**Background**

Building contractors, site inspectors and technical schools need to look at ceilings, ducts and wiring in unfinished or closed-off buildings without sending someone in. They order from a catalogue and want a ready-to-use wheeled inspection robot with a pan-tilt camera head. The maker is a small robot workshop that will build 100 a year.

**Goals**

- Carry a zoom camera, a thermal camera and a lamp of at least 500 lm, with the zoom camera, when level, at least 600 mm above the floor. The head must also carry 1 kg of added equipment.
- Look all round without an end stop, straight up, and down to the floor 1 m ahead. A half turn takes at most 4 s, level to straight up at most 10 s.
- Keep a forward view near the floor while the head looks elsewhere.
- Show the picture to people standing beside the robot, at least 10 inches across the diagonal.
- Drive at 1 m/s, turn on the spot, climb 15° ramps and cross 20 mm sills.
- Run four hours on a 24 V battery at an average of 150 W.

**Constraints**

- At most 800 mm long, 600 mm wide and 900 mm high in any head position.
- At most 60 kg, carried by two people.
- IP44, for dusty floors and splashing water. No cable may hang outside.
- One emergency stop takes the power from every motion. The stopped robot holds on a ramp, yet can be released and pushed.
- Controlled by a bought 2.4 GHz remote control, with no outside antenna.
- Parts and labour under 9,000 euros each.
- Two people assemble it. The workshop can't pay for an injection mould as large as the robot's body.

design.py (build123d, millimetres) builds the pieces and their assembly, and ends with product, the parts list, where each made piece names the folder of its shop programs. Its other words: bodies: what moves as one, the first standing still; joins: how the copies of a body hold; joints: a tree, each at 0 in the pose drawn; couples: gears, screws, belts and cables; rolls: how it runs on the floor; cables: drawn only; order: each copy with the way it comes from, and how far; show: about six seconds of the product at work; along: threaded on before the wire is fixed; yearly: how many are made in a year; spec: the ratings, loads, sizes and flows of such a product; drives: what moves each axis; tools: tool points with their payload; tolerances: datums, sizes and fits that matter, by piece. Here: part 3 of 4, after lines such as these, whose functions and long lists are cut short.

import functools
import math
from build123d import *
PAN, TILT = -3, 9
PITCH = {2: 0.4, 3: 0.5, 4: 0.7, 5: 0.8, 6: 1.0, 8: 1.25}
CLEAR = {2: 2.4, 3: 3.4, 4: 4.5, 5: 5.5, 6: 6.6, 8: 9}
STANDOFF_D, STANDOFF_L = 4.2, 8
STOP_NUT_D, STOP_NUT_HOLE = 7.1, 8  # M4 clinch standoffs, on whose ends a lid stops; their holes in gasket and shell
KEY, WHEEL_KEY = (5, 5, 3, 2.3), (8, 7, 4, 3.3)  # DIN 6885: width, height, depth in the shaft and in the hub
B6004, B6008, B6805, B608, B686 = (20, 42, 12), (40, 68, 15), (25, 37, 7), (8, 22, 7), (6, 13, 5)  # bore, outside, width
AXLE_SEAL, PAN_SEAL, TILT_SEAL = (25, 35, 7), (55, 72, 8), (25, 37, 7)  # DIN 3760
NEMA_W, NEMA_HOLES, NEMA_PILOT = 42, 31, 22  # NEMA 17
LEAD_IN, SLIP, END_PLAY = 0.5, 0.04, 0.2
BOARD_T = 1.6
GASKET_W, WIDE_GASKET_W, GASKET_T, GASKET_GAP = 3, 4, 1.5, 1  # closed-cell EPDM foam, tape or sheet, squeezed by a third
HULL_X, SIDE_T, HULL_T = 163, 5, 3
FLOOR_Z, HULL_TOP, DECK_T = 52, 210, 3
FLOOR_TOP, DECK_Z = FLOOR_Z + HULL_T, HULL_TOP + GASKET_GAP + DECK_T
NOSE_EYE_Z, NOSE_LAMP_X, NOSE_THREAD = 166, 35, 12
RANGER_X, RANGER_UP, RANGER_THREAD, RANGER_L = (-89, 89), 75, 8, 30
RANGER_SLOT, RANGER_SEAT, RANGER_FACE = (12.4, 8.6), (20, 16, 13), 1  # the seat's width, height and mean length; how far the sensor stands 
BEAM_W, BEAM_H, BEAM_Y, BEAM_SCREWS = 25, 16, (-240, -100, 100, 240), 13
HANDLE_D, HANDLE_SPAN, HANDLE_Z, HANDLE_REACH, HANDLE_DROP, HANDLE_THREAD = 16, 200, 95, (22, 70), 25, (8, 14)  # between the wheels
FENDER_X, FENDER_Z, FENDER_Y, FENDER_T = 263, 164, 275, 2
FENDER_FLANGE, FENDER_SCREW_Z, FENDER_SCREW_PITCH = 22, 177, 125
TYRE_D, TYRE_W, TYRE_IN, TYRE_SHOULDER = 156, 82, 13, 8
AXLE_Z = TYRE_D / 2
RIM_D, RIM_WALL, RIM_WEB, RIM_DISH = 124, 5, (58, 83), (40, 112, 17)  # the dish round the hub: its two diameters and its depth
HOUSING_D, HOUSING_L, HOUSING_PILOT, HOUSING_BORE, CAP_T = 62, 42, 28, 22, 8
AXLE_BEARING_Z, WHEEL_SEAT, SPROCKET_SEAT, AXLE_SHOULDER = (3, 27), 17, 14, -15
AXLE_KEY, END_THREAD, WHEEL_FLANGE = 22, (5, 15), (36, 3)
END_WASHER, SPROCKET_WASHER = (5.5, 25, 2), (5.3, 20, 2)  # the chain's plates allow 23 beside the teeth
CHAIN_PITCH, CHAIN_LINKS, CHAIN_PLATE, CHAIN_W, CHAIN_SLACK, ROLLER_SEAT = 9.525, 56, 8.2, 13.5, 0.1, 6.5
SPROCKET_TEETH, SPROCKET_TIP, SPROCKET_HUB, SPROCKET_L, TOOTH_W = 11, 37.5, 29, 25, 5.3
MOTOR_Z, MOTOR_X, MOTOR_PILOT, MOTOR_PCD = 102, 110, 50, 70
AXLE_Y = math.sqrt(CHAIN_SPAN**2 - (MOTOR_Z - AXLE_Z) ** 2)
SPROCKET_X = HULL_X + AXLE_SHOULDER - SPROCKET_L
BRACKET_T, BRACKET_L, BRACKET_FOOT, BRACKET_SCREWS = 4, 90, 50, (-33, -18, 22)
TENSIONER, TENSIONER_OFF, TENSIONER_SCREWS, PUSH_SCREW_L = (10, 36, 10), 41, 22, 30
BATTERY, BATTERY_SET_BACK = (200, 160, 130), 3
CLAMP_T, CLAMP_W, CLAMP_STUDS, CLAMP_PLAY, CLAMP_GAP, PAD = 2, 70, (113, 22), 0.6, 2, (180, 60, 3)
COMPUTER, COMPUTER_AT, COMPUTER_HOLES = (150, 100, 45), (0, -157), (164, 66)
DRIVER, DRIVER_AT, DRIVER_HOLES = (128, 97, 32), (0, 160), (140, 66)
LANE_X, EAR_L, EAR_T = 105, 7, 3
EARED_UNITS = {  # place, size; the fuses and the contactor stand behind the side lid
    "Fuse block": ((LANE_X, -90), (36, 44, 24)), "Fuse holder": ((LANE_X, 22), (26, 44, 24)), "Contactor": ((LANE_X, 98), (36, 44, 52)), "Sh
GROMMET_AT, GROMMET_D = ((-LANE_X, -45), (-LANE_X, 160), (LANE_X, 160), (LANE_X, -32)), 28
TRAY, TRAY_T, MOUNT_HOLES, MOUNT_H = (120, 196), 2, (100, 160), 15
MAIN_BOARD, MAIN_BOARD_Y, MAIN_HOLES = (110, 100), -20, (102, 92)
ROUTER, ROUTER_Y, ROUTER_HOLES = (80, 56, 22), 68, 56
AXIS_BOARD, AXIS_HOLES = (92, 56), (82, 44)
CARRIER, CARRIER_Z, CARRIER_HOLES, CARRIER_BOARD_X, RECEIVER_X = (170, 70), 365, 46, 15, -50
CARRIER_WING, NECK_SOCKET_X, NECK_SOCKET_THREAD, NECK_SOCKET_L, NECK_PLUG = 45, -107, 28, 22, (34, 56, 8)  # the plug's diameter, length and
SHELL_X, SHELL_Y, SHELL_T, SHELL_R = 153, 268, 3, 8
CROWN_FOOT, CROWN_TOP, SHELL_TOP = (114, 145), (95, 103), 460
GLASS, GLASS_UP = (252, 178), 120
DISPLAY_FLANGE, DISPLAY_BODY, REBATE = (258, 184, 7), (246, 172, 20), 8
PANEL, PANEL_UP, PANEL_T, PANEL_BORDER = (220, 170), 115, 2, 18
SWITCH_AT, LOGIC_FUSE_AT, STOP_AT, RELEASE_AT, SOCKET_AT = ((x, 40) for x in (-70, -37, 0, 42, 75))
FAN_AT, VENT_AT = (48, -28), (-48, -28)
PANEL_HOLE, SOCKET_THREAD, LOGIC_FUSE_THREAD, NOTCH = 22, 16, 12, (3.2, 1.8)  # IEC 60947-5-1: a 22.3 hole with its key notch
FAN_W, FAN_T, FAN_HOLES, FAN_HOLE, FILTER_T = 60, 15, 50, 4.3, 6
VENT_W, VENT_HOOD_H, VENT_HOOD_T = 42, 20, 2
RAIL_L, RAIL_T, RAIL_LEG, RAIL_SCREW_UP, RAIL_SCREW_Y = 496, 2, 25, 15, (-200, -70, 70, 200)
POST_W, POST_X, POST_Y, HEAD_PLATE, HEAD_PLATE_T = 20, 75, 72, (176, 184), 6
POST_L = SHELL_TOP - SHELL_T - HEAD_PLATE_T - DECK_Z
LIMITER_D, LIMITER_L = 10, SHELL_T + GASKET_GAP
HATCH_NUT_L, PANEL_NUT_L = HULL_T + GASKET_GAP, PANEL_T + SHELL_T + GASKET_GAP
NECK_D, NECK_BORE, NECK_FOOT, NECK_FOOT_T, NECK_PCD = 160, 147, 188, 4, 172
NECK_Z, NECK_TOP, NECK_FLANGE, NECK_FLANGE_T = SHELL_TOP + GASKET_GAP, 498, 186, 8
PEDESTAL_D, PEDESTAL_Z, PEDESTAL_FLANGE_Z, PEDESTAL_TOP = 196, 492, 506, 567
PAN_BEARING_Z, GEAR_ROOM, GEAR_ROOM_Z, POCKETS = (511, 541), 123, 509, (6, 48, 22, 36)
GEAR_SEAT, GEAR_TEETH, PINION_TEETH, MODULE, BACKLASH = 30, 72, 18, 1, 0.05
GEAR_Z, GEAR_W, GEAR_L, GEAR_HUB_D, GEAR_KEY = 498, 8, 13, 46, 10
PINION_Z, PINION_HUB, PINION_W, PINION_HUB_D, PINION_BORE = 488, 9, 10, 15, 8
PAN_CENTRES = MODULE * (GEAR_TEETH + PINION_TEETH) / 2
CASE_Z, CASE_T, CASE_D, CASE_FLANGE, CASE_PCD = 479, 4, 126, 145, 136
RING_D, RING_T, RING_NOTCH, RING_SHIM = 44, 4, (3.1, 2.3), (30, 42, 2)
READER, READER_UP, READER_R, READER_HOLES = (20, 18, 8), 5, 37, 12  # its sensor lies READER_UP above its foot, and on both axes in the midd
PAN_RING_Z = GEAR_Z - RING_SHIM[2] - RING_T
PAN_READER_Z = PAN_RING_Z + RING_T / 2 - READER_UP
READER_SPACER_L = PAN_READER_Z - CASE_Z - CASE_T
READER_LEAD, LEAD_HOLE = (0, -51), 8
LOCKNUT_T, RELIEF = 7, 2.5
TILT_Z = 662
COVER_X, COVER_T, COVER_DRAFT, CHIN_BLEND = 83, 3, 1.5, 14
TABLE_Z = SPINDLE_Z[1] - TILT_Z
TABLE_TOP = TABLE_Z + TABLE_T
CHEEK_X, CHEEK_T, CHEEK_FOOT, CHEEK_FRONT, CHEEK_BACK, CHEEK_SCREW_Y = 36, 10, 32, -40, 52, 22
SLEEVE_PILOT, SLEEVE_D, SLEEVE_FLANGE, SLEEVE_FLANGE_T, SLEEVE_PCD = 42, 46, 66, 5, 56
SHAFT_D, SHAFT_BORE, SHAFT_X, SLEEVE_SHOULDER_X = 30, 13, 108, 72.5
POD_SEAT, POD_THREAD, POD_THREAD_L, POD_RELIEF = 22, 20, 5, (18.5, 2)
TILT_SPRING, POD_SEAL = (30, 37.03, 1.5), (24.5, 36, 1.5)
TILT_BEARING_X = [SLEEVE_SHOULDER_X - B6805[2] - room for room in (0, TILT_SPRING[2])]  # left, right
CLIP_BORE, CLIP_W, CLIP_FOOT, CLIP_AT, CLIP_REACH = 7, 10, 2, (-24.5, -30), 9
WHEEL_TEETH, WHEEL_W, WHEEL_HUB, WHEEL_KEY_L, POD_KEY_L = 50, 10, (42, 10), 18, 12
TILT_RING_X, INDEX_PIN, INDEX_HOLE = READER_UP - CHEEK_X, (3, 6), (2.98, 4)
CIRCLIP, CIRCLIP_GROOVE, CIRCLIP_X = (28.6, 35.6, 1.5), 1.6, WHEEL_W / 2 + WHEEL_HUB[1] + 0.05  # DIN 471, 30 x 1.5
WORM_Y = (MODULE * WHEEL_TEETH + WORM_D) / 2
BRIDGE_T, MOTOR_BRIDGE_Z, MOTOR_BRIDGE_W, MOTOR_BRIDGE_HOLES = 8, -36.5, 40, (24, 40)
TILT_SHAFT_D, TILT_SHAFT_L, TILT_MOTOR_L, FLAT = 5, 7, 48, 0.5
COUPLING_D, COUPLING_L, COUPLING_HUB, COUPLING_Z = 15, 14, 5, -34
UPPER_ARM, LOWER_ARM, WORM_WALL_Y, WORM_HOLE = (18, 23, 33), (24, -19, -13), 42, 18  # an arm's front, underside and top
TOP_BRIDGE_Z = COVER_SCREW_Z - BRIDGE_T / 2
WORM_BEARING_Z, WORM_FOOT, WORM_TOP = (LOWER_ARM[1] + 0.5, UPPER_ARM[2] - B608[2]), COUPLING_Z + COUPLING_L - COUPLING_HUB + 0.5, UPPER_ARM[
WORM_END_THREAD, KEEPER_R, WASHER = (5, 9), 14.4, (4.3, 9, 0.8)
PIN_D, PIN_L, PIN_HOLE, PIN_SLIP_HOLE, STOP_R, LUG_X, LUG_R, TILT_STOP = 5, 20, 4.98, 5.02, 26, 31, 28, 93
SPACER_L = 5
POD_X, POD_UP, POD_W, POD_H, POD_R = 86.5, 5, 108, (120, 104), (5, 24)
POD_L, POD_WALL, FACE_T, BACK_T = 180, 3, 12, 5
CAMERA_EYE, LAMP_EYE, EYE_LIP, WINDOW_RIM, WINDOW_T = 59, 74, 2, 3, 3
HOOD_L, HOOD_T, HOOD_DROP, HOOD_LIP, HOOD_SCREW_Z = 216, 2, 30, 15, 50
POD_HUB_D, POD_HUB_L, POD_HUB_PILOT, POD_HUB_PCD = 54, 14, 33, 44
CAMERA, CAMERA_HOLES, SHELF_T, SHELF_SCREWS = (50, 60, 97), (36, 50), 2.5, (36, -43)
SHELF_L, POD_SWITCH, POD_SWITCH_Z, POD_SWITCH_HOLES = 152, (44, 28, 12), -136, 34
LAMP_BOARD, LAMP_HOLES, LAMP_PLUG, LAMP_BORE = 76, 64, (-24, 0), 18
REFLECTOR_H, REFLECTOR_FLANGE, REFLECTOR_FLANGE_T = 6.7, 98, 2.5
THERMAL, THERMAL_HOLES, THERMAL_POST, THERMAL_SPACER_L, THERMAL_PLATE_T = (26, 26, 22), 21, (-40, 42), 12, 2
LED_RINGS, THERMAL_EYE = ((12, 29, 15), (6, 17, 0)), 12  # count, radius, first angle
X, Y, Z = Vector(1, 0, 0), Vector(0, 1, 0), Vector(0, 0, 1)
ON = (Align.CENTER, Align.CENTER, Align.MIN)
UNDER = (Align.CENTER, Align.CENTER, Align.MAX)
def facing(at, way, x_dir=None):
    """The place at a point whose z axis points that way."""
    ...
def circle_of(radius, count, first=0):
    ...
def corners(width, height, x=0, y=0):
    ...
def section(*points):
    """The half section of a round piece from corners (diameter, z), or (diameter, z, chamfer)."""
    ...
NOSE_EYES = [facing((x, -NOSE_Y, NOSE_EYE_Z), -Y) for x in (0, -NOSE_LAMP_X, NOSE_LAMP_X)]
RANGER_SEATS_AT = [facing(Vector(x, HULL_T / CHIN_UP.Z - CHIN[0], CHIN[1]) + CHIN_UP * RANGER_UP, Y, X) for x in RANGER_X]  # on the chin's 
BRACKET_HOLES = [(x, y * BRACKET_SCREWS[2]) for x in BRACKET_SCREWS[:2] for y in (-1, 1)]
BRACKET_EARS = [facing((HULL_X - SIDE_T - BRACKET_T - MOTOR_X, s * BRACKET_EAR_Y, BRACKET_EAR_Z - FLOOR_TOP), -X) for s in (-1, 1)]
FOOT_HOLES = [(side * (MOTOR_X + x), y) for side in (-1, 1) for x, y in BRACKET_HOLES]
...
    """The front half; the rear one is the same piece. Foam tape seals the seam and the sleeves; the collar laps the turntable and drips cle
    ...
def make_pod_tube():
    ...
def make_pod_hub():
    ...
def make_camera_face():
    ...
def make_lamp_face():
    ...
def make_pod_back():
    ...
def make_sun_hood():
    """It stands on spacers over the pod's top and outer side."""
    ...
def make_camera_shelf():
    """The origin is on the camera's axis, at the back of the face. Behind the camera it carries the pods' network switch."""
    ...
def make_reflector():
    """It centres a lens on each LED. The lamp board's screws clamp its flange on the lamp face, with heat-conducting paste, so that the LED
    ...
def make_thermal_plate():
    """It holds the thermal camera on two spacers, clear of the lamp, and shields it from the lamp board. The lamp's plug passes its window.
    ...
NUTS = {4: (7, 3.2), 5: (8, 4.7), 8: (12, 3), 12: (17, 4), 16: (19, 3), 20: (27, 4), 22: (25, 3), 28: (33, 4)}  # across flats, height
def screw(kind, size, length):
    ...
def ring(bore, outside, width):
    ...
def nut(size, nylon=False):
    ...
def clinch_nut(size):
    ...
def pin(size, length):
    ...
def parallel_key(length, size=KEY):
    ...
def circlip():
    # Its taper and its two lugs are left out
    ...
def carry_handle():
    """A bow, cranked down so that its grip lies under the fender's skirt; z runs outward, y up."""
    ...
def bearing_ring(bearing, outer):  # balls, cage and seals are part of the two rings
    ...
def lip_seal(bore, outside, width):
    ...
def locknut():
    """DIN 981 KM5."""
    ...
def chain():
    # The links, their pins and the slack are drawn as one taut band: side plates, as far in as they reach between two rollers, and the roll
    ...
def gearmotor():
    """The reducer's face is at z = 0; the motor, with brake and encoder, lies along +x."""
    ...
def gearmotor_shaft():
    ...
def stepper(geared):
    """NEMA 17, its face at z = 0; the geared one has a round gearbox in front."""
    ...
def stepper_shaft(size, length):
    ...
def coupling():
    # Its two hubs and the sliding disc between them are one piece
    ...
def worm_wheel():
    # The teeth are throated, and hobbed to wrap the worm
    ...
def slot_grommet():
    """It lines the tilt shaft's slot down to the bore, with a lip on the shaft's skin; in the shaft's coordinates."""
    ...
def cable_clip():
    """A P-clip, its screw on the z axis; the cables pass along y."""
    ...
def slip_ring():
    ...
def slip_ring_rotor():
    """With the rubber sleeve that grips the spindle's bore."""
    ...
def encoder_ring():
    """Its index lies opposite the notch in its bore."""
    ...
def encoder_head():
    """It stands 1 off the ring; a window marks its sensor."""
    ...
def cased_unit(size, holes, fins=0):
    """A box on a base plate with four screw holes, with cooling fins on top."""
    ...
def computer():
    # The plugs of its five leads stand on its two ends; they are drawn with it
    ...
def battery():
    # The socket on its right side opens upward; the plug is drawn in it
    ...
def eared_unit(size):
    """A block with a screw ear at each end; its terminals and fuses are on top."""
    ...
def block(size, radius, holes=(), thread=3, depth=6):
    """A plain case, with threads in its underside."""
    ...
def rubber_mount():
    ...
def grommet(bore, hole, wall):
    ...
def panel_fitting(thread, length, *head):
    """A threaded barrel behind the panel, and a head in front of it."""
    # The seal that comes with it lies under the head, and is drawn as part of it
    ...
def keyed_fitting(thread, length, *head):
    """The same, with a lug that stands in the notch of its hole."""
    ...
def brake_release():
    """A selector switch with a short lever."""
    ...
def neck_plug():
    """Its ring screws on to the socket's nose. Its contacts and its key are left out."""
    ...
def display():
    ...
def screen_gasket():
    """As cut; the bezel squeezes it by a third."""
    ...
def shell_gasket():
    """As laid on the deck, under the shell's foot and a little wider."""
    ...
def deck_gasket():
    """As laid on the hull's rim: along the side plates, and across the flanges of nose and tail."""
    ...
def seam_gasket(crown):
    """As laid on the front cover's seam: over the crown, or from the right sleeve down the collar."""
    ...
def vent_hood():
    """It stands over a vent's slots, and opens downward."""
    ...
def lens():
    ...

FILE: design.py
def fan():
    with BuildPart() as unit:
        add(block((FAN_W, FAN_W, FAN_T), 4, corners(FAN_HOLES, FAN_HOLES), FAN_HOLE, FAN_T))
        Hole(28)
        Cylinder(12, FAN_T, align=ON)
        for turn in (0, 90):
            Box(57, 3, 3, rotation=(0, 0, turn), align=ON)
        with Locations((0, 0, 9)), PolarLocations(19, 7):
            Box(16, 12, 1, rotation=(35, 0, 0))
    return unit.part


def zoom_camera():
    with BuildPart() as unit:
        Box(*CAMERA, align=UNDER)
        revolve(section((0, 0), (46, 0), (46, 5.5), (38, 5.5), (34, 2.5), (0, 4.5)), Axis.Z)
        with Locations(*(facing((x, -CAMERA[1] / 2, z), -Y) for x, z in corners(*CAMERA_HOLES, 0, -CAMERA[2] / 2))):
            Hole(3 / 2, 5)
    return unit.part


def thermal_camera():
    with BuildPart() as unit:
        Box(*THERMAL, align=UNDER)
        Cylinder(THERMAL_EYE / 2, THERMAL_PLATE_T + THERMAL_SPACER_L + FACE_T - EYE_LIP + 0.5, align=ON)
        with Locations(*THERMAL_PAIR):
            Hole(2 / 2, 6)
    return unit.part


# ---- Where the copies stand. A screw's or nut's z axis points the way it comes from.
FLIP = Rot(180, 0, 0)


def up(place, z):
    return place * Pos(0, 0, z)


def spread(place, spots, z=0):
    return [place * Pos(x, y, z) for x, y in spots]


def under(place, spots, z=0):
    return [p * FLIP for p in spread(place, spots, z)]


SIDES = (-1, 1)
WALLS = [facing((s * HULL_X, 0, 0), X * s, Y * s) for s in SIDES]  # the hull's outer sides: x along, y up
WHEEL_NAMES = ["left front", "left rear", "right front", "right rear"]
WHEELS = [facing((s * HULL_X, t * AXLE_Y, AXLE_Z), X * s, Y) for s in SIDES for t in SIDES]
AXLE_BEARINGS = [up(w, z) for w in WHEELS for z in AXLE_BEARING_Z]
SPROCKETS = [up(w, AXLE_SHOULDER - SPROCKET_L) if k % 2 else up(w, AXLE_SHOULDER) * FLIP for k, w in enumerate(WHEELS)]
MOTORS = [facing((s * MOTOR_X, 0, MOTOR_Z), X * s, Y) for s in SIDES]
BRACKETS = [Rot(0, 0, turn) * Pos(MOTOR_X, 0, FLOOR_TOP) for turn in (180, 0)]
END_WASHERS = [up(w, RIM_WEB[1]) for w in WHEELS]
SPROCKET_WASHERS = [*(up(w, AXLE_SHOULDER - SPROCKET_L) * FLIP for w in WHEELS), *(up(m, HULL_X + AXLE_SHOULDER - MOTOR_X) for m in MOTORS)]
CHAIN_X = {-1: SPROCKET_X + SPROCKET_L - TOOTH_W / 2, 1: SPROCKET_X + TOOTH_W / 2}
CHAINS = [facing((s * CHAIN_X[t], 0, MOTOR_Z), X * s, (0, t * AXLE_Y, AXLE_Z - MOTOR_Z)) for s in SIDES for t in SIDES]
TENSIONERS = [facing((s * HULL_X, t * TENSIONER_Y, AXLE_Z), X * s, Y * t) for s in SIDES for t in SIDES]
HATCH_TOPS = [up(hatch, -GASKET_GAP) for hatch in HATCHES]
BATTERY_AT = HATCH_TOPS[0] * Pos(0, BATTERY_SET_BACK)
DECK = Pos(0, 0, DECK_Z)
TRAY_AT = up(DECK, MOUNT_H)
MAIN_BOARD_AT = TRAY_AT * Pos(0, MAIN_BOARD_Y, STANDOFF_L)
CARRIER_AT = facing((0, POST_Y + POST_W / 2, CARRIER_Z), Y, -X)
SCREEN = FRONT * Pos(0, GLASS_UP)
PANEL_BACK = up(REAR, GASKET_GAP)
PANEL_FACE = up(PANEL_BACK, PANEL_T)
NECK_SOCKET = CARRIER_AT * Pos(NECK_SOCKET_X, 0) * Rot(0, 180, 0)
NUT_STRIPS = under(REAR, STRIP_ROWS, -SHELL_T)
HEAD = Pos(0, 0, TILT_Z) * Rot(0, 0, PAN)
SPINDLE = Rot(0, 0, PAN)
PAN_MOTOR = Pos(0, PAN_CENTRES, CASE_Z)
PINION_TURN = Rot(0, 0, -PAN * GEAR_TEETH / PINION_TEETH)
PINION = Pos(0, PAN_CENTRES, PINION_Z) * PINION_TURN
CHEEKS = [HEAD * facing((x, 0, 0), X, Y) for x in (-CHEEK_X - CHEEK_T, CHEEK_X)]
SLEEVES = [HEAD * facing((0, 0, 0), X * s, Z) for s in SIDES]
TILT_BEARINGS = [up(s, x) for s, x in zip(SLEEVES, TILT_BEARING_X)]
TILT_MOTOR = HEAD * Pos(0, WORM_Y, MOTOR_BRIDGE_Z)
WORM_TURN = Rot(0, 0, TILT * WHEEL_TEETH - 90)
WORM = HEAD * Pos(0, WORM_Y) * WORM_TURN
COUPLING = up(WORM, COUPLING_Z)
AXIS_BOARDS = [CARRIER_AT * Pos(CARRIER_BOARD_X, 0, STANDOFF_L), HEAD * facing((0, CHEEK_FRONT - SPACER_L, 0), -Y, X)]
COVERS = [HEAD, HEAD * Rot(0, 0, 180)]
YOKE = HEAD * Rot(-TILT, 0, 0)
SHAFT = YOKE * facing((0, 0, 0), X, Z)
PODS = [YOKE * facing((s * POD_X, 0, POD_UP), -Y * s, X * s) for s in SIDES]
FACES = [up(PODS[0] * FLIP, POD_L / 2), up(PODS[1], POD_L / 2)]
BACKS = [up(PODS[0], POD_L / 2), up(PODS[1] * FLIP, POD_L / 2)]
EYES = [FACES[0] * Pos(POD_W / 2, 0) * Rot(0, 0, 180), FACES[1] * Pos(POD_W / 2, 0)]
POD_HUBS = [pod * POD_HUB for pod in PODS]
LAMP = up(EYES[1], -REFLECTOR_FLANGE_T)  # the lamp board's front
THERMAL_AT = up(EYES[1], -THERMAL_SPACER_L - THERMAL_PLATE_T)
POD_SWITCH_AT = EYES[0] * facing((0, -CAMERA[1] / 2, POD_SWITCH_Z), Y, X)
ROOT = Location()

# Each fastener: its standard, size, length and places. All that go into metal in the wheels, drives, frame and head have medium thread lock, save where they clamp ABS.
SCREWS = {
    "Housing screw": ("ISO4762", 5, 60, [p for w in WHEELS for p in spread(w, HOUSING_BOLTS, HOUSING_L + CAP_T)]),
    "End screw with thread lock": ("ISO7380", END_THREAD[0], 16, [up(p, END_WASHER[2]) for p in END_WASHERS + SPROCKET_WASHERS]),
    "Gearmotor screw": ("ISO7380", 5, 12, [p for m in MOTORS for p in spread(m, circle_of(MOTOR_PCD / 2, 4, 45), BRACKET_T)]),
    "Bracket screw": ("ISO7380", 5, 12, under(ROOT, FOOT_HOLES, FLOOR_Z) + [p for w in WALLS for p in spread(w, EAR_SCREWS)]),
    "Hatch screw": ("ISO7380", 4, 8, [p for hatch in HATCH_TOPS for p in under(hatch, HATCH_HOLES, -HULL_T)]),
    "Handle screw": ("ISO7380", HANDLE_THREAD[0], 16, [p for w in WALLS for p in under(w, HANDLE_HOLES, -SIDE_T)]),
    "Tensioner screw": ("ISO7380", 5, 16, [p for t in TENSIONERS for p in spread(t, TENSIONER_HOLES, TENSIONER[2])]),
    "Push screw": ("ISO4762", 5, PUSH_SCREW_L, [t * facing((TENSIONER_OFF - HOUSING_D / 2 - PUSH_SCREW_L, 0, TENSIONER[2] / 2), -X) for t in TENSIONERS]),
    "Fender screw": ("ISO7380", 5, 8, [w * Pos(y, FENDER_SCREW_Z, FENDER_T) for w in WALLS for y in FENDER_SCREW_Y]),
    "Beam screw": ("ISO10642", 5, 16, [p for w in WALLS for p in spread(w, BEAM_ENDS)]),

    "Deck screw": ("ISO7380", 5, 16, spread(DECK, RAIL_HOLES, RAIL_T) + spread(DECK, DECK_HOLES)),
    "Post screw": ("ISO7380", 6, 16, under(DECK, POSTS, -DECK_T)),
    "Head plate screw": ("ISO10642", 6, 16, spread(ROOT, POSTS, SHELL_TOP - SHELL_T)),
    "Unit screw": ("ISO7380", 4, 10, spread(DECK, UNIT_HOLES, EAR_T)),
    "Tray screw": ("ISO7380", 4, 6, spread(TRAY_AT, corners(*MOUNT_HOLES), TRAY_T)),
    "Router screw": ("ISO7380", 3, 6, under(TRAY_AT, [(s * ROUTER_HOLES / 2, ROUTER_Y) for s in SIDES])),
    "Carrier screw": ("ISO7380", 4, 10, spread(CARRIER_AT, corners(2 * POST_X, CARRIER_HOLES), TRAY_T)),
    "Board screw": ("ISO7380", 3, 6, spread(MAIN_BOARD_AT, corners(*MAIN_HOLES), BOARD_T) + spread(AXIS_BOARDS[0], corners(*AXIS_HOLES), BOARD_T)),
    "Bezel screw": ("TAPPING", 2.9, 10, under(FRONT, BEZEL_HOLES, -SHELL_T)),
    "Panel screw": ("ISO7380", 4, 8, spread(PANEL_FACE, PANEL_HOLES)),
    "Lid screw": ("ISO7380", 4, 8, spread(LID, LID_HOLES, GASKET_GAP + PANEL_T)),
    "Fan screw": ("ISO4762", 4, 50, spread(PANEL_FACE, FAN_SPOTS, VENT_HOOD_H)),
    "Vent screw": ("ISO4762", 4, 35, spread(PANEL_FACE, VENT_SPOTS, VENT_HOOD_H)),
    "Shell screw": ("ISO7380", 4, 8, SHELL_SCREWS),
    "Neck screw": ("ISO7380", 5, 14, spread(ROOT, NECK_HOLES, NECK_Z + NECK_FOOT_T)),
    "Pedestal screw": ("ISO7380", 6, 16, spread(ROOT, PEDESTAL_HOLES, PEDESTAL_FLANGE_Z)),
    "Gear case screw": ("ISO4762", 4, 12, under(ROOT, CASE_HOLES, NECK_TOP - CASE_T)),
    "Pan motor screw": ("ISO4762", 3, 8, spread(PAN_MOTOR, GEARBOX_HOLES, CASE_T)),
    "Pinion set screw": ("ISO4026", 4, 4, [PINION * facing((PINION_BORE / 2 - FLAT + 4, 0, PINION_HUB / 2), X)]),
    "Slip ring screw": ("ISO7380", 3, 6, under(ROOT, SLIP_RING_HOLES, CASE_Z - 2.4)),
    "Pan encoder screw": ("ISO4762", 3, 16, under(ROOT, READER_PAIR, CASE_Z)),
    "Turntable screw": ("ISO10642", 4, 12, spread(HEAD, SPINDLE_HOLES, TABLE_TOP)),
    "Cheek screw": ("ISO10642", 5, 16, under(HEAD, CHEEK_FEET, TABLE_Z)),
    "Tilt encoder screw": ("ISO4762", 3, 16, under(CHEEKS[0], READER_PAIR)),
    "Sleeve screw": ("ISO4762", 4, 12, [p for s in SLEEVES for p in spread(s, SLEEVE_HOLES, CHEEK_X + CHEEK_T + SLEEVE_FLANGE_T)]),
    "Bridge screw": ("ISO4762", 4, 16, under(CHEEKS[0], BRIDGE_ENDS + WORM_SCREWS) + spread(CHEEKS[1], BRIDGE_ENDS + WORM_SCREWS, CHEEK_T)),
    "Clip screw": ("ISO7380", 3, 8, under(CHEEKS[1], [CLIP_AT], -CLIP_FOOT)),
    "Tilt motor screw": ("ISO4762", 3, 12, spread(TILT_MOTOR, corners(NEMA_HOLES, NEMA_HOLES), BRIDGE_T)),
    "Worm set screw": ("ISO4026", 3, 5, [COUPLING * facing((0, shaft / 2 - FLAT + 5, z), Y) for z, shaft in COUPLING_SCREWS]),
    "Worm end screw": ("ISO7380", WORM_END_THREAD[0], 8, [up(WORM, UPPER_ARM[2])]),
    "Keeper screw": ("ISO7380", 4, 8, spread(HEAD, KEEPERS, UPPER_ARM[2] + WASHER[2])),
    "Head board screw": ("ISO7380", 3, 12, spread(AXIS_BOARDS[1], corners(*AXIS_HOLES), BOARD_T)),
    "Cover screw": ("ISO4762", 4, 10, [c * up(COVER_SEAT.location, COVER_T) for c in COVERS]),
    "Collar screw": ("ISO7380", 3, 8, [c * p for c in COVERS for p in COLLAR_SCREWS]),
    "Wheel set screw": ("ISO4026", 4, 6, [SHAFT * facing((0, (SHAFT_D - SLIP) / 2 + 6, (WHEEL_W + WHEEL_HUB[1]) / 2), Y)]),
    "Pod hub screw with thread lock": ("ISO7380", 4, 10, [p for hub in POD_HUBS for p in under(hub, POD_HUB_HOLES, -POD_WALL)]),
    "Face screw": ("ISO4762", 3, 16, [p for face in FACES for p in spread(face, POD_PORTS, FACE_T - 3.5)]),
    "Back screw": ("ISO7380", 3, 12, [p for back in BACKS for p in spread(back, POD_PORTS, BACK_T)]),
    "Hood screw": ("ISO7380", 3, 10, [up(pod * seat, SPACER_L + HOOD_T) for pod in PODS for seat in HOOD_SEATS]),
    "Shelf screw": ("ISO4762", 3, 8, under(EYES[0], [(s * SHELF_SCREWS[0] / 2, SHELF_SCREWS[1]) for s in SIDES], -SHELF_T)),
    "Camera screw": ("ISO7380", 3, 6, [EYES[0] * facing((x, -CAMERA[1] / 2 - SHELF_T, z), -Y) for x, z in SHELF_HOLES]),
    "Lamp board screw": ("ISO7380", 3, 10, under(LAMP, corners(LAMP_HOLES, LAMP_HOLES), -BOARD_T)),
    "Thermal camera screw": ("ISO4762", 2, 6, spread(THERMAL_AT, THERMAL_PAIR, THERMAL_PLATE_T)),
    "Thermal plate screw": ("ISO4762", 3, 20, under(THERMAL_AT, THERMAL_POSTS)),
}

# Other small parts that come along their own z axis.
AT = {
    **{name: places for name, (*_, places) in SCREWS.items()},
    "Nut plate": [up(w, -SIDE_T) * FLIP for w in WHEELS],
    "Deck nut": under(DECK, UNIT_HOLES + corners(*MOUNT_HOLES), -DECK_T),
    "Rail nut": [up(p, -SHELL_T - RAIL_T) * FLIP for p in SHELL_SCREWS],
    "Hatch nut": [p for hatch in HATCHES for p in under(hatch, HATCH_HOLES, HULL_T)],
    "Battery stud": spread(BATTERY_AT, BATTERY_STUDS, -HULL_T),
    "Bracket nut": [p for b in BRACKETS for p in (*spread(b, BRACKET_HOLES, BRACKET_T), *(b * ear for ear in BRACKET_EARS))],
    "Clamp nut": spread(BATTERY_AT, BATTERY_STUDS, CLAMP_T),
    "Tensioner nut": [t * facing((-TENSIONER[0] / 2, 0, TENSIONER[2] / 2), -X, Y) for t in TENSIONERS],
    "End washer": END_WASHERS,
    "Sprocket washer": SPROCKET_WASHERS,
    "Carry handle": [w * Pos(0, HANDLE_Z) for w in WALLS],
    "Axle key": [w * place for place, *_ in AXLE_KEYS for w in WHEELS],
    "Spindle key": [SPINDLE * SPINDLE_KEY[0]],
    "Wheel key": [SHAFT * SHAFT_KEYS[0][0]],
    "Pod key": [SHAFT * place for place, *_ in SHAFT_KEYS[1:]],
    "Wheel circlip": [up(SHAFT, CIRCLIP_X)],
    "Index pin": [SHAFT * facing((SHAFT_D / 2 - INDEX_HOLE[1], 0, TILT_RING_X), X)],
    "Pod nut": [up(hub, POD_HUB_L) for hub in POD_HUBS],
    "Nose camera": NOSE_EYES[:1],
    "Nose lamp": NOSE_EYES[1:],
    "Range sensor": [up(place, -RANGER_FACE) * FLIP for place in RANGER_SEATS_AT],
    "Nose nut": [up(p, -HULL_T) * FLIP for p in NOSE_EYES],
    "Sensor nut": [up(place, RANGER_SEAT[2]) for place in RANGER_SEATS_AT],
    "Grommet": spread(DECK, GROMMET_AT, -DECK_T),
    "Lead grommet": spread(ROOT, [READER_LEAD], CASE_Z),
    "Rubber mount": spread(DECK, corners(*MOUNT_HOLES)),
    "Standoff": spread(TRAY_AT, corners(*MAIN_HOLES, 0, MAIN_BOARD_Y)) + spread(CARRIER_AT, corners(*AXIS_HOLES, CARRIER_BOARD_X)),
    "Stop button": [*spread(PANEL_FACE, [STOP_AT]), FRONT_STOP],
    "Main switch": spread(PANEL_FACE, [SWITCH_AT]),
    "Charge socket": spread(PANEL_FACE, [SOCKET_AT]),
    "Brake release": spread(PANEL_FACE, [RELEASE_AT]),
    "Logic fuse holder": spread(PANEL_FACE, [LOGIC_FUSE_AT]),
    "Switch nut": under(PANEL_BACK, [STOP_AT, SWITCH_AT, RELEASE_AT]) + under(FRONT_STOP, [(0, 0)], -SHELL_T),
    "Socket nut": under(PANEL_BACK, [SOCKET_AT]),
    "Holder nut": under(PANEL_BACK, [LOGIC_FUSE_AT]),
    "Fan": under(PANEL_BACK, [FAN_AT], -FILTER_T),
    "Air filter": under(PANEL_BACK, [FAN_AT, VENT_AT]),
    "Vent hood": spread(PANEL_FACE, [FAN_AT, VENT_AT]),
    "Vent nut": under(PANEL_BACK, FAN_SPOTS, -FILTER_T - FAN_T) + under(PANEL_BACK, VENT_SPOTS, -FILTER_T),
    "Panel nut": spread(REAR, PANEL_HOLES, -SHELL_T - PANEL_T),
    "Lid nut": spread(LID, LID_HOLES, -SHELL_T - PANEL_T),
    "Neck socket": [NECK_SOCKET],
    "Neck socket nut": spread(CARRIER_AT, [(NECK_SOCKET_X, 0)], TRAY_T),
    "Neck plug": [up(NECK_SOCKET, 3)],
    "Reader spacer": spread(ROOT, READER_PAIR, CASE_Z + CASE_T),
    "Thermal spacer": under(EYES[1], THERMAL_POSTS),
    "Thrust washer": spread(HEAD, KEEPERS, UPPER_ARM[2]),
    "Worm dowel": [HEAD * up(p, -PIN_L / 2) for p in bracket_ends(WORM_DOWELS)],
    "Cable clip": [CHEEKS[1] * Pos(CLIP_AT) * FLIP],
    "Lens": spread(LAMP, LEDS),
    "Neck spacer": spread(ROOT, NECK_HOLES, SHELL_TOP - SHELL_T),
    "Stop pin": spread(CHEEKS[1], STOP_PINS, CHEEK_T - 1 - PIN_L),
    "Stop lug": [SHAFT * facing((LUG_R - PIN_L, 0, LUG_X), X)],
    "Board spacer": spread(AXIS_BOARDS[1], corners(*AXIS_HOLES), -SPACER_L),
    "Hood spacer": [pod * seat for pod in PODS for seat in HOOD_SEATS],
}


def screws(name):
    kind, size, length, places = SCREWS[name]
    return copies(screw(kind, size, length), places)


def on_deck(name):
    at, size = EARED_UNITS[name]
    return DECK * Pos(at) * eared_unit(size)


def copies(piece, places):
    return [place * piece for place in places]


if __name__ == "__main__":
    halves = [ROOT, Rot(0, 0, 180)]
    assembly = Compound(children=[
        ROOT * make_hull_pan(),  # Hull pan-1
        *copies(make_side_plate(), [up(w, -SIDE_T) for w in WALLS]),  # Side plate
        *copies(make_cross_beam(), [Pos(0, y, BEAM_Z) for y in BEAM_Y]),  # Cross beam
        up(DECK, -DECK_T) * make_deck(),  # Deck-1
        ROOT * deck_gasket(),  # Deck gasket-1
        *copies(make_fender(), halves[::-1]),  # Fender
        *copies(carry_handle(), AT["Carry handle"]),  # Carry handle
        *copies(make_axle_housing(), WHEELS),  # Axle housing
        *copies(make_axle_cap(), WHEELS),  # Axle cap
        *copies(make_axle(), WHEELS),  # Axle
        *copies(bearing_ring(B6004, False), AXLE_BEARINGS),  # Axle bearing inner
        *copies(bearing_ring(B6004, True), AXLE_BEARINGS),  # Axle bearing outer
        *copies(lip_seal(*AXLE_SEAL), [up(w, HOUSING_L + CAP_T - AXLE_SEAL[2]) for w in WHEELS]),  # Axle seal
        *copies(make_nut_plate(), AT["Nut plate"]),  # Nut plate
        *copies(make_wheel_spacer(), WHEELS),  # Wheel spacer
        *copies(make_rim(), WHEELS),  # Rim
        *copies(make_tyre(), [up(w, TYRE_IN + TYRE_W / 2) for w in WHEELS]),  # Tyre
        *copies(sprocket(), SPROCKETS),  # Sprocket
        *copies(make_motor_bracket(), BRACKETS),  # Motor bracket
        *copies(gearmotor(), MOTORS),  # Gearmotor
        *copies(gearmotor_shaft(), MOTORS),  # Gearmotor shaft
        *copies(make_drive_sprocket(), [up(m, SPROCKET_X - MOTOR_X) for m in MOTORS]),  # Drive sprocket
        *copies(chain(), CHAINS),  # Chain
        *copies(make_chain_tensioner(), TENSIONERS),  # Chain tensioner
        *copies(make_hatch_gasket(), [up(hatch, -GASKET_T) for hatch in HATCHES]),  # Hatch gasket
        up(HATCH_TOPS[0], -HULL_T) * make_battery_hatch(),  # Battery hatch-1
        up(HATCH_TOPS[1], -HULL_T) * make_drive_hatch(),  # Drive hatch-1
        BATTERY_AT * battery(),  # Battery-1
        up(BATTERY_AT, BATTERY[2] + CLAMP_GAP - PAD[2]) * block(PAD, 3),  # Battery pad-1
        BATTERY_AT * make_battery_clamp(),  # Battery clamp-1
        *copies(panel_fitting(NOSE_THREAD, 22, (18, 0), (18, 2, 0.6), (12, 2), (10, 1), (0, 2)), AT["Nose camera"]),  # Nose camera
        *copies(panel_fitting(NOSE_THREAD, 22, (22, 0), (22, 2, 0.6), (18, 2), (12, 3.5), (0, 4)), AT["Nose lamp"]),  # Nose lamp
        *copies(make_sensor_seat(), RANGER_SEATS_AT),  # Sensor seat
        *copies(panel_fitting(RANGER_THREAD, RANGER_L, (0, 0)), AT["Range sensor"]),  # Range sensor
        *copies(make_post(), spread(DECK, POSTS)),  # Post
        up(DECK, POST_L) * make_head_plate(),  # Head plate-1
        *copies(make_shell_rail(), halves),  # Shell rail
        DECK * Pos(COMPUTER_AT) * computer(),  # Computer-1
        DECK * Pos(DRIVER_AT) * cased_unit(DRIVER, DRIVER_HOLES, 7),  # Servo driver-1
        on_deck("Contactor"),  # Contactor-1
        on_deck("Fuse holder"),  # Fuse holder-1
        on_deck("Fuse block"),  # Fuse block-1
        on_deck("Shunt regulator"),  # Shunt regulator-1
        TRAY_AT * make_electronics_tray(),  # Electronics tray-1
        MAIN_BOARD_AT * make_main_board(),  # Main board-1
        TRAY_AT * Pos(0, ROUTER_Y, TRAY_T) * block(ROUTER, 5, [(s * ROUTER_HOLES / 2, 0) for s in SIDES]),  # Router-1
        CARRIER_AT * make_board_carrier(),  # Board carrier-1
        *copies(make_axis_board(), AXIS_BOARDS),  # Axis board
        CARRIER_AT * Pos(RECEIVER_X, 0, TRAY_T) * block((26, 40, 14), 2),  # Radio receiver-1
        *copies(keyed_fitting(NECK_SOCKET_THREAD, NECK_SOCKET_L, (NECK_PLUG[0], 0), (NECK_PLUG[0], 3), (NECK_SOCKET_THREAD, 3), (NECK_SOCKET_THREAD, 3 + NECK_PLUG[2], LEAD_IN), (0, 3 + NECK_PLUG[2])), AT["Neck socket"]),  # Neck socket
        *copies(neck_plug(), AT["Neck plug"]),  # Neck plug
        ROOT * make_shell(),  # Shell-1
        ROOT * shell_gasket(),  # Shell gasket-1
        SCREEN * display(),  # Display-1
        SCREEN * make_bezel(),  # Bezel-1
        up(SCREEN, REBATE - GASKET_T) * screen_gasket(),  # Screen gasket-1
        SCREEN * make_bezel_gasket(),  # Bezel gasket-1
        up(LID, -SHELL_T - PANEL_T) * make_lid_frame(),  # Lid frame-1
        LID * make_lid_gasket(),  # Lid gasket-1
        up(LID, GASKET_GAP) * make_side_lid(),  # Side lid-1
        *copies(make_nut_strip(), NUT_STRIPS),  # Nut strip
        REAR * make_panel_gasket(),  # Panel gasket-1
        PANEL_BACK * make_rear_panel(),  # Rear panel-1
        *copies(keyed_fitting(PANEL_HOLE, 38, (29, 0), (29, 6), (18, 6), (18, 14), (40, 14), (40, 22, 3), (0, 25)), AT["Stop button"]),  # Stop button
        *copies(keyed_fitting(PANEL_HOLE, 38, (30, 0), (30, 5, 1), (20, 5), (20, 16, 1), (0, 16)), AT["Main switch"]),  # Main switch
        *copies(panel_fitting(SOCKET_THREAD, 16, (20, 0), (20, 2), (16, 2), (16, 9), (12, 9), (12, 2), (0, 2)), AT["Charge socket"]),  # Charge socket
        *copies(brake_release(), AT["Brake release"]),  # Brake release
        *copies(panel_fitting(LOGIC_FUSE_THREAD, 38, (17, 0), (17, 3), (14, 3), (14, 12, 1), (0, 12)), AT["Logic fuse holder"]),  # Logic fuse holder
        *copies(fan(), AT["Fan"]),  # Fan
        *copies(block((FAN_W, FAN_W, FILTER_T), 4, corners(FAN_HOLES, FAN_HOLES), CLEAR[4], FILTER_T), AT["Air filter"]),  # Air filter
        *copies(vent_hood(), AT["Vent hood"]),  # Vent hood
        up(ROOT, SHELL_TOP) * make_neck_gasket(),  # Neck gasket-1
        ROOT * make_neck(),  # Neck-1
        ROOT * make_pedestal(),  # Pedestal-1
        *copies(bearing_ring(B6008, False), [up(ROOT, z) for z in PAN_BEARING_Z]),  # Pan bearing inner
        *copies(bearing_ring(B6008, True), [up(ROOT, z) for z in PAN_BEARING_Z]),  # Pan bearing outer
        up(ROOT, PEDESTAL_TOP - PAN_SEAL[2]) * lip_seal(*PAN_SEAL),  # Pan seal-1
        SPINDLE * make_pan_spindle(),  # Pan spindle-1
        SPINDLE * make_pan_spacer(),  # Pan spacer-1
        up(SPINDLE, GEAR_Z) * make_pan_gear(),  # Pan gear-1
        up(SPINDLE, GEAR_Z - RING_SHIM[2]) * ring(*RING_SHIM),  # Ring shim-1
        up(SPINDLE, PAN_RING_Z - LOCKNUT_T) * locknut(),  # Pan locknut-1
        *copies(encoder_ring(), [up(SPINDLE, PAN_RING_Z), up(SHAFT, TILT_RING_X - RING_T / 2)]),  # Encoder ring
        *copies(encoder_head(), [up(ROOT, PAN_READER_Z), up(CHEEKS[0], CHEEK_T)]),  # Encoder head
        ROOT * make_pan_gear_case(),  # Pan gear case-1
        PAN_MOTOR * stepper(True),  # Pan motor-1
        PAN_MOTOR * PINION_TURN * stepper_shaft(PINION_BORE, 25),  # Pan motor shaft-1
        PINION * make_pan_pinion(),  # Pan pinion-1
        up(ROOT, CASE_Z) * slip_ring(),  # Slip ring-1
        up(ROOT, CASE_Z) * slip_ring_rotor(),  # Slip ring rotor-1
        HEAD * make_turntable(),  # Turntable-1
        *copies(make_cheek(), CHEEKS),  # Cheek
        *copies(make_tilt_sleeve(), SLEEVES),  # Tilt sleeve
        *copies(bearing_ring(B6805, False), TILT_BEARINGS),  # Tilt bearing inner
        *copies(bearing_ring(B6805, True), TILT_BEARINGS),  # Tilt bearing outer
        *copies(lip_seal(*TILT_SEAL), [up(s, COVER_X - TILT_SEAL[2]) for s in SLEEVES]),  # Tilt seal
        up(TILT_BEARINGS[1], B6805[2]) * ring(*TILT_SPRING),  # Tilt spring-1
        *copies(ring(SLEEVE_D, SLEEVE_D + 2 * GASKET_T, WIDE_GASKET_W), [up(s, COVER_X - LEAD_IN - WIDE_GASKET_W) for s in SLEEVES]),  # Sleeve gasket
        SHAFT * make_tilt_shaft(),  # Tilt shaft-1
        SHAFT * slot_grommet(),  # Slot grommet-1
        SHAFT * worm_wheel(),  # Worm wheel-1
        up(HEAD, MOTOR_BRIDGE_Z) * make_motor_bridge(),  # Motor bridge-1
        TILT_MOTOR * stepper(False),  # Tilt motor-1
        TILT_MOTOR * WORM_TURN * Rot(0, 0, 90) * stepper_shaft(TILT_SHAFT_D, TILT_SHAFT_L),  # Tilt motor shaft-1
        COUPLING * coupling(),  # Coupling-1
        HEAD * make_worm_bracket(),  # Worm bracket-1
        WORM * make_worm(),  # Worm-1
        up(HEAD, TOP_BRIDGE_Z) * make_top_bridge(),  # Top bridge-1

        up(WORM, WORM_BEARING_Z[1]) * bearing_ring(B608, False),  # Worm bearing inner-1
        up(WORM, WORM_BEARING_Z[1]) * bearing_ring(B608, True),  # Worm bearing outer-1
        up(WORM, WORM_BEARING_Z[0]) * bearing_ring(B686, False),  # Worm foot bearing inner-1
        up(WORM, WORM_BEARING_Z[0]) * bearing_ring(B686, True),  # Worm foot bearing outer-1
        *copies(cable_clip(), AT["Cable clip"]),  # Cable clip
        *copies(make_head_cover(), COVERS),  # Head cover
        HEAD * seam_gasket(True),  # Crown gasket-1
        *copies(seam_gasket(False), COVERS),  # Collar gasket
        *copies(ring(*POD_SEAL), [up(hub, -POD_WALL) * FLIP for hub in POD_HUBS]),  # Pod seal
        *copies(make_pod_tube(), PODS),  # Pod tube
        *copies(make_pod_hub(), POD_HUBS),  # Pod hub
        *copies(make_pod_back(), BACKS),  # Pod back
        *copies(make_sun_hood(), PODS),  # Sun hood
        FACES[0] * make_camera_face(),  # Camera face-1
        up(EYES[0], FACE_T - EYE_LIP - WINDOW_T) * ring(0, CAMERA_EYE + 2 * WINDOW_RIM, WINDOW_T),  # Camera window-1
        EYES[0] * make_camera_shelf(),  # Camera shelf-1
        EYES[0] * zoom_camera(),  # Zoom camera-1
        POD_SWITCH_AT * block(POD_SWITCH, 2, POD_SWITCH_PAIR),  # Network switch-1
        FACES[1] * make_lamp_face(),  # Lamp face-1
        up(EYES[1], FACE_T - EYE_LIP - WINDOW_T) * ring(THERMAL_EYE + 0.5, LAMP_EYE + 2 * WINDOW_RIM, WINDOW_T),  # Lamp window-1
        LAMP * make_reflector(),  # Reflector-1
        *copies(lens(), AT["Lens"]),  # Lens
        up(LAMP, -BOARD_T) * make_lamp_board(),  # Lamp board-1
        THERMAL_AT * make_thermal_plate(),  # Thermal plate-1
        THERMAL_AT * thermal_camera(),  # Thermal camera-1
        *copies(clinch_nut(4), AT["Deck nut"]),  # Deck nut
        *copies(clinch_nut(4), AT["Rail nut"]),  # Rail nut
        *copies(ring(4, STOP_NUT_D, HATCH_NUT_L), AT["Hatch nut"]),  # Hatch nut
        *copies(pin(5, 12), AT["Battery stud"]),  # Battery stud
        *copies(clinch_nut(5), AT["Bracket nut"]),  # Bracket nut
        *copies(nut(5, nylon=True), AT["Clamp nut"]),  # Clamp nut
        *copies(nut(5), AT["Tensioner nut"]),  # Tensioner nut
        *copies(nut(4, nylon=True), AT["Vent nut"]),  # Vent nut
        *copies(ring(*WASHER), AT["Thrust washer"]),  # Thrust washer
        *copies(ring(*END_WASHER), AT["End washer"]),  # End washer
        *copies(ring(*SPROCKET_WASHER), AT["Sprocket washer"]),  # Sprocket washer
        *copies(parallel_key(AXLE_KEY), AT["Axle key"]),  # Axle key
        *copies(parallel_key(GEAR_KEY), AT["Spindle key"]),  # Spindle key
        *copies(parallel_key(WHEEL_KEY_L, WHEEL_KEY), AT["Wheel key"]),  # Wheel key
        *copies(parallel_key(POD_KEY_L), AT["Pod key"]),  # Pod key
        *copies(circlip(), AT["Wheel circlip"]),  # Wheel circlip
        *copies(pin(*INDEX_PIN), AT["Index pin"]),  # Index pin
        *copies(nut(POD_THREAD), AT["Pod nut"]),  # Pod nut
        *copies(nut(NOSE_THREAD), AT["Nose nut"]),  # Nose nut
        *copies(nut(RANGER_THREAD), AT["Sensor nut"]),  # Sensor nut
        *copies(grommet(22, GROMMET_D, DECK_T), AT["Grommet"]),  # Grommet
        *copies(grommet(5, LEAD_HOLE, CASE_T), AT["Lead grommet"]),  # Lead grommet
        *copies(rubber_mount(), AT["Rubber mount"]),  # Rubber mount
        *copies(ring(3, STANDOFF_D, STANDOFF_L), AT["Standoff"]),  # Standoff
        *copies(nut(PANEL_HOLE), AT["Switch nut"]),  # Switch nut
        *copies(nut(SOCKET_THREAD), AT["Socket nut"]),  # Socket nut
        *copies(nut(LOGIC_FUSE_THREAD), AT["Holder nut"]),  # Holder nut
        *copies(nut(NECK_SOCKET_THREAD), AT["Neck socket nut"]),  # Neck socket nut
        *copies(ring(4, STOP_NUT_D, PANEL_NUT_L), AT["Panel nut"]),  # Panel nut
        *copies(ring(4, STOP_NUT_D, PANEL_NUT_L), AT["Lid nut"]),  # Lid nut
        *copies(ring(5.3, LIMITER_D, LIMITER_L), AT["Neck spacer"]),  # Neck spacer
        *copies(pin(PIN_D, PIN_L), AT["Stop pin"]),  # Stop pin
        *copies(pin(PIN_D, PIN_L), AT["Stop lug"]),  # Stop lug
        *copies(pin(PIN_D, PIN_L), AT["Worm dowel"]),  # Worm dowel
        *copies(ring(3.2, 6, SPACER_L), AT["Board spacer"]),  # Board spacer
        *copies(ring(3.2, 6, SPACER_L), AT["Hood spacer"]),  # Hood spacer
        *copies(ring(3.2, 6, READER_SPACER_L), AT["Reader spacer"]),  # Reader spacer
        *copies(ring(3.2, 6, THERMAL_SPACER_L), AT["Thermal spacer"]),  # Thermal spacer
        *screws("Housing screw"),  # Housing screw
        *screws("End screw with thread lock"),  # End screw with thread lock
        *screws("Gearmotor screw"),  # Gearmotor screw
        *screws("Bracket screw"),  # Bracket screw
        *screws("Hatch screw"),  # Hatch screw
        *screws("Handle screw"),  # Handle screw
        *screws("Tensioner screw"),  # Tensioner screw
        *screws("Push screw"),  # Push screw
        *screws("Fender screw"),  # Fender screw
        *screws("Beam screw"),  # Beam screw
        *screws("Deck screw"),  # Deck screw
        *screws("Post screw"),  # Post screw
        *screws("Head plate screw"),  # Head plate screw
        *screws("Unit screw"),  # Unit screw
        *screws("Tray screw"),  # Tray screw
        *screws("Router screw"),  # Router screw
        *screws("Carrier screw"),  # Carrier screw
        *screws("Board screw"),  # Board screw
        *screws("Bezel screw"),  # Bezel screw
        *screws("Panel screw"),  # Panel screw
        *screws("Lid screw"),  # Lid screw
        *screws("Fan screw"),  # Fan screw
        *screws("Vent screw"),  # Vent screw
        *screws("Shell screw"),  # Shell screw
        *screws("Neck screw"),  # Neck screw
        *screws("Pedestal screw"),  # Pedestal screw
        *screws("Gear case screw"),  # Gear case screw
        *screws("Pan motor screw"),  # Pan motor screw
        *screws("Pinion set screw"),  # Pinion set screw
        *screws("Slip ring screw"),  # Slip ring screw
        *screws("Pan encoder screw"),  # Pan encoder screw
        *screws("Turntable screw"),  # Turntable screw
        *screws("Cheek screw"),  # Cheek screw
        *screws("Tilt encoder screw"),  # Tilt encoder screw
        *screws("Sleeve screw"),  # Sleeve screw
        *screws("Bridge screw"),  # Bridge screw
        *screws("Clip screw"),  # Clip screw
        *screws("Tilt motor screw"),  # Tilt motor screw
        *screws("Worm set screw"),  # Worm set screw
        *screws("Worm end screw"),  # Worm end screw
        *screws("Keeper screw"),  # Keeper screw
        *screws("Head board screw"),  # Head board screw
        *screws("Cover screw"),  # Cover screw
        *screws("Collar screw"),  # Collar screw
        *screws("Wheel set screw"),  # Wheel set screw
        *screws("Pod hub screw with thread lock"),  # Pod hub screw with thread lock
        *screws("Face screw"),  # Face screw
        *screws("Back screw"),  # Back screw
        *screws("Hood screw"),  # Hood screw
        *screws("Shelf screw"),  # Shelf screw
        *screws("Camera screw"),  # Camera screw
        *screws("Lamp board screw"),  # Lamp board screw
        *screws("Thermal camera screw"),  # Thermal camera screw
        *screws("Thermal plate screw"),  # Thermal plate screw
    ])


# ---- Words for the product
def named(piece, *numbers):
    """Copies of a piece by number; all of a small part's copies if none is given."""
    return [f"{piece}-{n}" for n in numbers or range(1, len(AT[piece]) + 1)]


def each(*pieces, count=1):
    return [copy for piece in pieces for copy in (named(piece) if piece in AT else named(piece, *range(1, count + 1)))]


def way(place, sign=1):
    return [round(sign * v, 5) for v in place.z_axis.direction]


def point(place, x=0, y=0, z=0):
    return [round(v, 3) for v in (place * Pos(x, y, z)).position]


def put(names, place=ROOT, travel=60, sign=1):
    """A step: the copies come along a place's z axis."""
    return {"put": [names] if isinstance(names, str) else names, "from": way(place, sign), "travel": travel}


def fit(piece, *numbers, travel=None, sign=1):
    """Steps for small parts, each along its own axis; those that come the same way share a step."""
    steps, travel = {}, travel or (SCREWS[piece][2] + 3 if piece in SCREWS else 12)
    for copy in named(piece, *numbers):
        place = AT[piece][int(copy.rpartition("-")[2]) - 1]
        steps.setdefault(tuple(way(place)), put([], place, travel, sign))["put"].append(copy)
    return list(steps.values())


def group(name, first, *steps):
    return {"group": name, "steps": [{"put": [first] if isinstance(first, str) else first}, *steps]}


def rings(bearing, n):
    return [f"{bearing} inner-{n}", f"{bearing} outer-{n}"]


def made(name, material, finish):
    return {name: {"folder": name.lower().replace(" ", "_"), "material": material, "finish": finish}}


def bought(name, what, finish, material, grams, *threads):
    return {name: {"bought": what, "finish": finish, "material": material, "grams": grams, **({"threads": list(threads)} if threads else {})}}


def thread(size, start, end, male=False, pitch=None):
    return {"male": male, "d": size, "pitch": pitch or PITCH.get(size, 1), "from": list(start), "to": list(end)}


def holes_in(size, spots, depth):
    return [thread(size, (x, y, 0), (x, y, depth)) for x, y in spots]


def barrel(size, length, pitch=None):
    return thread(size, (0, 0, 0), (0, 0, -length), True, pitch)


def ring_nut(name, size, grams):
    return bought(name, f"ring nut M{size}x1", "nickel", "brass", grams, thread(size, (0, 0, 0), (0, 0, NUTS[size][1]), pitch=1))


SHEET, BAR, WHITE, BLACK, BARE = "aluminium 5052-H32", "aluminium 6061-T6", "white paint", "black paint", "aluminium"
SERVO = "brushless servo gearmotor 24 V 250 W 3000 rpm, with 1024-line encoder, 0.7 N m brake and 20:1 right-angle bevel gearbox"
PAN_STEPPER = "geared NEMA 17 stepper motor 1.5 A with encoder, 3 N m at the shaft of its 14:1 planetary gearbox"
TILT_STEPPER = f"NEMA 17 stepper motor 0.55 N m 1.5 A, {TILT_MOTOR_L} long, its shaft cut to {TILT_SHAFT_L}"
SLIP_RING = "capsule slip ring 22 mm, 12 ways of 2 A"
PAN_BEARING = "ball bearing 6008-2RS 40x68x15"

PIECES = {
    **made("Hull pan", SHEET, WHITE), **made("Side plate", SHEET, WHITE), **made("Cross beam", BAR, BARE), **made("Deck", SHEET, WHITE), **made("Fender", SHEET, WHITE),
    **made("Axle housing", BAR, BLACK), **made("Axle cap", BAR, BLACK), **made("Axle", "steel C45", "blackened steel"), **made("Rim", BAR, BLACK), **made("Tyre", "rubber NR", "black rubber"),
    **made("Drive sprocket", "steel C45", "blackened steel"), **made("Chain tensioner", BAR, BARE), **made("Nut plate", "mild steel S235", "zinc steel"), **made("Wheel spacer", "stainless steel 303", "stainless steel"),
    **made("Motor bracket", SHEET, BARE), **made("Battery clamp", SHEET, BARE), **made("Post", BAR, BARE), **made("Head plate", SHEET, BARE), **made("Shell rail", SHEET, BARE),
    **made("Battery hatch", SHEET, BARE), **made("Drive hatch", SHEET, BARE), **made("Nut strip", SHEET, BARE),
    **made("Electronics tray", SHEET, BARE), **made("Board carrier", SHEET, BARE), **made("Main board", "FR4", "green plastic"), **made("Axis board", "FR4", "green plastic"), **made("Lamp board", "FR4", "white plastic"),
    **made("Shell", "ABS", WHITE), **made("Bezel", "ABS", WHITE), **made("Rear panel", SHEET, WHITE), **made("Neck", BAR, BLACK), **made("Pedestal", BAR, WHITE),
    **made("Pan spindle", "stainless steel 303", "stainless steel"), **made("Pan gear", "steel C45", "blackened steel"), **made("Pan pinion", "steel C45", "blackened steel"), **made("Pan gear case", BAR, BARE), **made("Pan spacer", BAR, BARE),
    **made("Turntable", BAR, BARE), **made("Cheek", BAR, BARE), **made("Tilt sleeve", BAR, BLACK), **made("Tilt shaft", "stainless steel 303", "stainless steel"),
    **made("Worm bracket", BAR, BARE), **made("Worm", "steel C45", "blackened steel"), **made("Motor bridge", BAR, BARE), **made("Top bridge", BAR, BARE), **made("Head cover", "ABS", "white plastic"),
    **made("Pod tube", "aluminium 6063-T6", WHITE), **made("Pod hub", BAR, BARE), **made("Pod back", SHEET, WHITE), **made("Sun hood", SHEET, WHITE),
    **made("Camera face", BAR, WHITE), **made("Lamp face", BAR, WHITE), **made("Camera shelf", SHEET, BARE), **made("Reflector", BAR, BARE), **made("Thermal plate", SHEET, BARE),
    **made("Side lid", SHEET, WHITE), **made("Lid frame", SHEET, BARE), **made("Sensor seat", BAR, BARE),
    **{k: v for name in ("Hatch", "Bezel", "Panel", "Lid", "Neck") for k, v in made(f"{name} gasket", "foam", "black rubber").items()},
    **bought("Gearmotor", SERVO, "dark grey paint", "steel", 3400, *holes_in(5, circle_of(MOTOR_PCD / 2, 4, 45), -11)),
    **bought("Gearmotor shaft", SERVO, "steel", "steel", 70, thread(END_THREAD[0], (0, 0, SPROCKET_X - MOTOR_X + SPROCKET_L - 0.5), (0, 0, SPROCKET_X - MOTOR_X + SPROCKET_L - 15.5))),
    **bought("Sprocket", f"sprocket 06B-1, {SPROCKET_TEETH} hardened teeth, finished bore {SPROCKET_SEAT} with keyway", "blackened steel", "steel", 95),
    **bought("Worm wheel", f"throated worm wheel, module {MODULE}, {WHEEL_TEETH} teeth, finished bore {SHAFT_D} with {WHEEL_KEY[0]} mm keyway", "bronze", "phosphor bronze", 170,
             thread(4, (0, WHEEL_HUB[0] / 2, (WHEEL_W + WHEEL_HUB[1]) / 2), (0, SHAFT_D / 2, (WHEEL_W + WHEEL_HUB[1]) / 2))),
    **bought("Coupling", f"Oldham coupling {COUPLING_D} x {COUPLING_L}, bores 5 and 6, 1.6 N m", BARE, "aluminium", 6, *(thread(3, (0, COUPLING_D / 2, z), (0, shaft / 2, z)) for z, shaft in COUPLING_SCREWS)),
    **bought("Chain", f"roller chain 06B-1, {CHAIN_LINKS} links", "blackened steel", "steel", 220),
    **bought("Battery", "LiFePO4 battery 24 V 30 Ah with protection board, thermistor and a keyed 50 A socket and plug", "#2858a8 plastic", "ABS", 7000),
    **bought("Computer", "fanless computer 12 V 25 W", "dark grey paint", "aluminium", 950),
    **bought("Servo driver", "dual servo driver 24 V 2 x 15 A, 30 A peak, with brake outputs and a 24 V brake release input", "black paint", "aluminium", 450),
    **bought("Shunt regulator", "shunt regulator, clamps at 31 V, with a 1.5 ohm 200 W brake resistor on its base plate", "black paint", "aluminium", 260),
    **bought("Contactor", "DC contactor 50 A, coil 24 V", "black plastic", "PBT-GF30", 190),
    **bought("Fuse holder", "two-way fuse holder: 40 A for the load, 10 A for the charge lead", "black plastic", "PBT-GF30", 45),
    **bought("Fuse block", "two-way blade fuse block with minus bar: 3 A each for pan and tilt", "black plastic", "PBT-GF30", 55),
    **bought("Logic fuse holder", "fuse holder with its panel seal: 10 A for the main board", "black plastic", "PBT-GF30", 10, barrel(LOGIC_FUSE_THREAD, 38)),
    **bought("Brake release", "selector switch 22 mm with its panel seal, one make and one break contact", "black plastic", "PA6", 45, barrel(PANEL_HOLE, 38)),
    **bought("Neck socket", "circular panel socket, 26 ways of 5 A, keyed", "black plastic", "PA6", 35, barrel(NECK_SOCKET_THREAD, NECK_SOCKET_L), thread(NECK_SOCKET_THREAD, (0, 0, 3 + NECK_PLUG[2]), (0, 0, 3), True)),
    **bought("Neck plug", "circular cable plug, 26 ways of 5 A, keyed, with a screw ring", "black plastic", "PA6", 50, thread(NECK_SOCKET_THREAD, (0, 0, 0), (0, 0, NECK_PLUG[2] + 0.5))),
    **bought("Carry handle", f"cranked bow handle {HANDLE_D} x {HANDLE_SPAN}, tapped M{HANDLE_THREAD[0]}", BLACK, BAR, 175, *holes_in(HANDLE_THREAD[0], [(x, 0) for x, _ in HANDLE_HOLES], HANDLE_THREAD[1])),
    **bought("Router", "wireless router 12 V 4 W with Ethernet switch and inner antennas", "light grey plastic", "ABS", 90, *holes_in(3, [(s * ROUTER_HOLES / 2, 0) for s in SIDES], 6)),
    **bought("Radio receiver", "2.4 GHz remote control receiver 5 V", "black plastic", "ABS", 15),
    **bought("Display", "open-frame display 12 inch, 12 V 8 W", "#36497e plastic", "glass", 1100),
    **bought("Stop button", "emergency stop button 22 mm with its panel seal, two break contacts", "#c0281e plastic", "PA6", 55, barrel(PANEL_HOLE, 38)),
    **bought("Main switch", "rotary battery isolator switch 50 A with its panel seal, for a keyed 22 mm hole", "black plastic", "PA6", 60, barrel(PANEL_HOLE, 38)),
    **bought("Charge socket", "charge socket GX16, 7 A, with female contacts, panel seal and rubber cap", "nickel", "brass", 15, barrel(SOCKET_THREAD, 16)),
    **bought("Fan", "fan 60 mm, 12 V 1.5 W", "black plastic", "PBT-GF30", 40),
    **bought("Air filter", "mesh filter cassette 60 x 60 x 6", "dark grey plastic", "ABS", 8), **bought("Vent hood", "rain hood for a 60 mm fan", "white plastic", "ASA", 20),
    **bought("Nose camera", "M12 bullet camera 5 V", "#141828 plastic", "aluminium", 20, barrel(NOSE_THREAD, 22)),
    **bought("Nose lamp", "M12 LED lamp 12 V 1 W", "#d8d6c0 plastic", "aluminium", 15, barrel(NOSE_THREAD, 22)),
    **bought("Range sensor", "M8x1 optical range sensor 12 V, to 1 m", "grey plastic", "stainless steel", 10, barrel(RANGER_THREAD, RANGER_L, 1)),
    **bought("Pan motor", PAN_STEPPER, "dark grey paint", "steel", 520, *holes_in(3, GEARBOX_HOLES, -5.5)),
    **bought("Pan motor shaft", PAN_STEPPER, "steel", "steel", 20),
    **bought("Tilt motor", TILT_STEPPER, "dark grey paint", "steel", 370, *holes_in(3, corners(NEMA_HOLES, NEMA_HOLES), -5.5)),
    **bought("Tilt motor shaft", TILT_STEPPER, "steel", "steel", 4),
    **bought("Slip ring", SLIP_RING, "black plastic", "PBT-GF30", 25), **bought("Slip ring rotor", SLIP_RING, "black rubber", "rubber", 5),
    **bought("Encoder ring", "magnetic encoder ring 30 x 44 with index and locating notch", "dark grey plastic", "steel", 22),
    **bought("Encoder head", "magnetic encoder read head 5 V", "black plastic", "PBT-GF30", 6, *holes_in(3, READER_PAIR, READER[2])),
    **bought("Zoom camera", "30x zoom network camera block 12 V 5 W", "black plastic", "ABS", 290, *(thread(3, (x, -CAMERA[1] / 2, z), (x, 5 - CAMERA[1] / 2, z)) for x, z in corners(*CAMERA_HOLES, 0, -CAMERA[2] / 2))),
    **bought("Thermal camera", "thermal network camera core 12 V 1.5 W with germanium lens", "#50506a paint", "aluminium", 45, *holes_in(2, THERMAL_PAIR, -6)),
    **bought("Network switch", "three-port Ethernet switch module 12 V 0.5 W", "black plastic", "ABS", 15, *holes_in(3, POD_SWITCH_PAIR, 6)),
    **bought("Camera window", "coated glass window 65 x 3", "#4a5c66 glass", "glass", 25), **bought("Lamp window", "glass window 80 x 3 with a middle hole", "clear", "glass", 37),
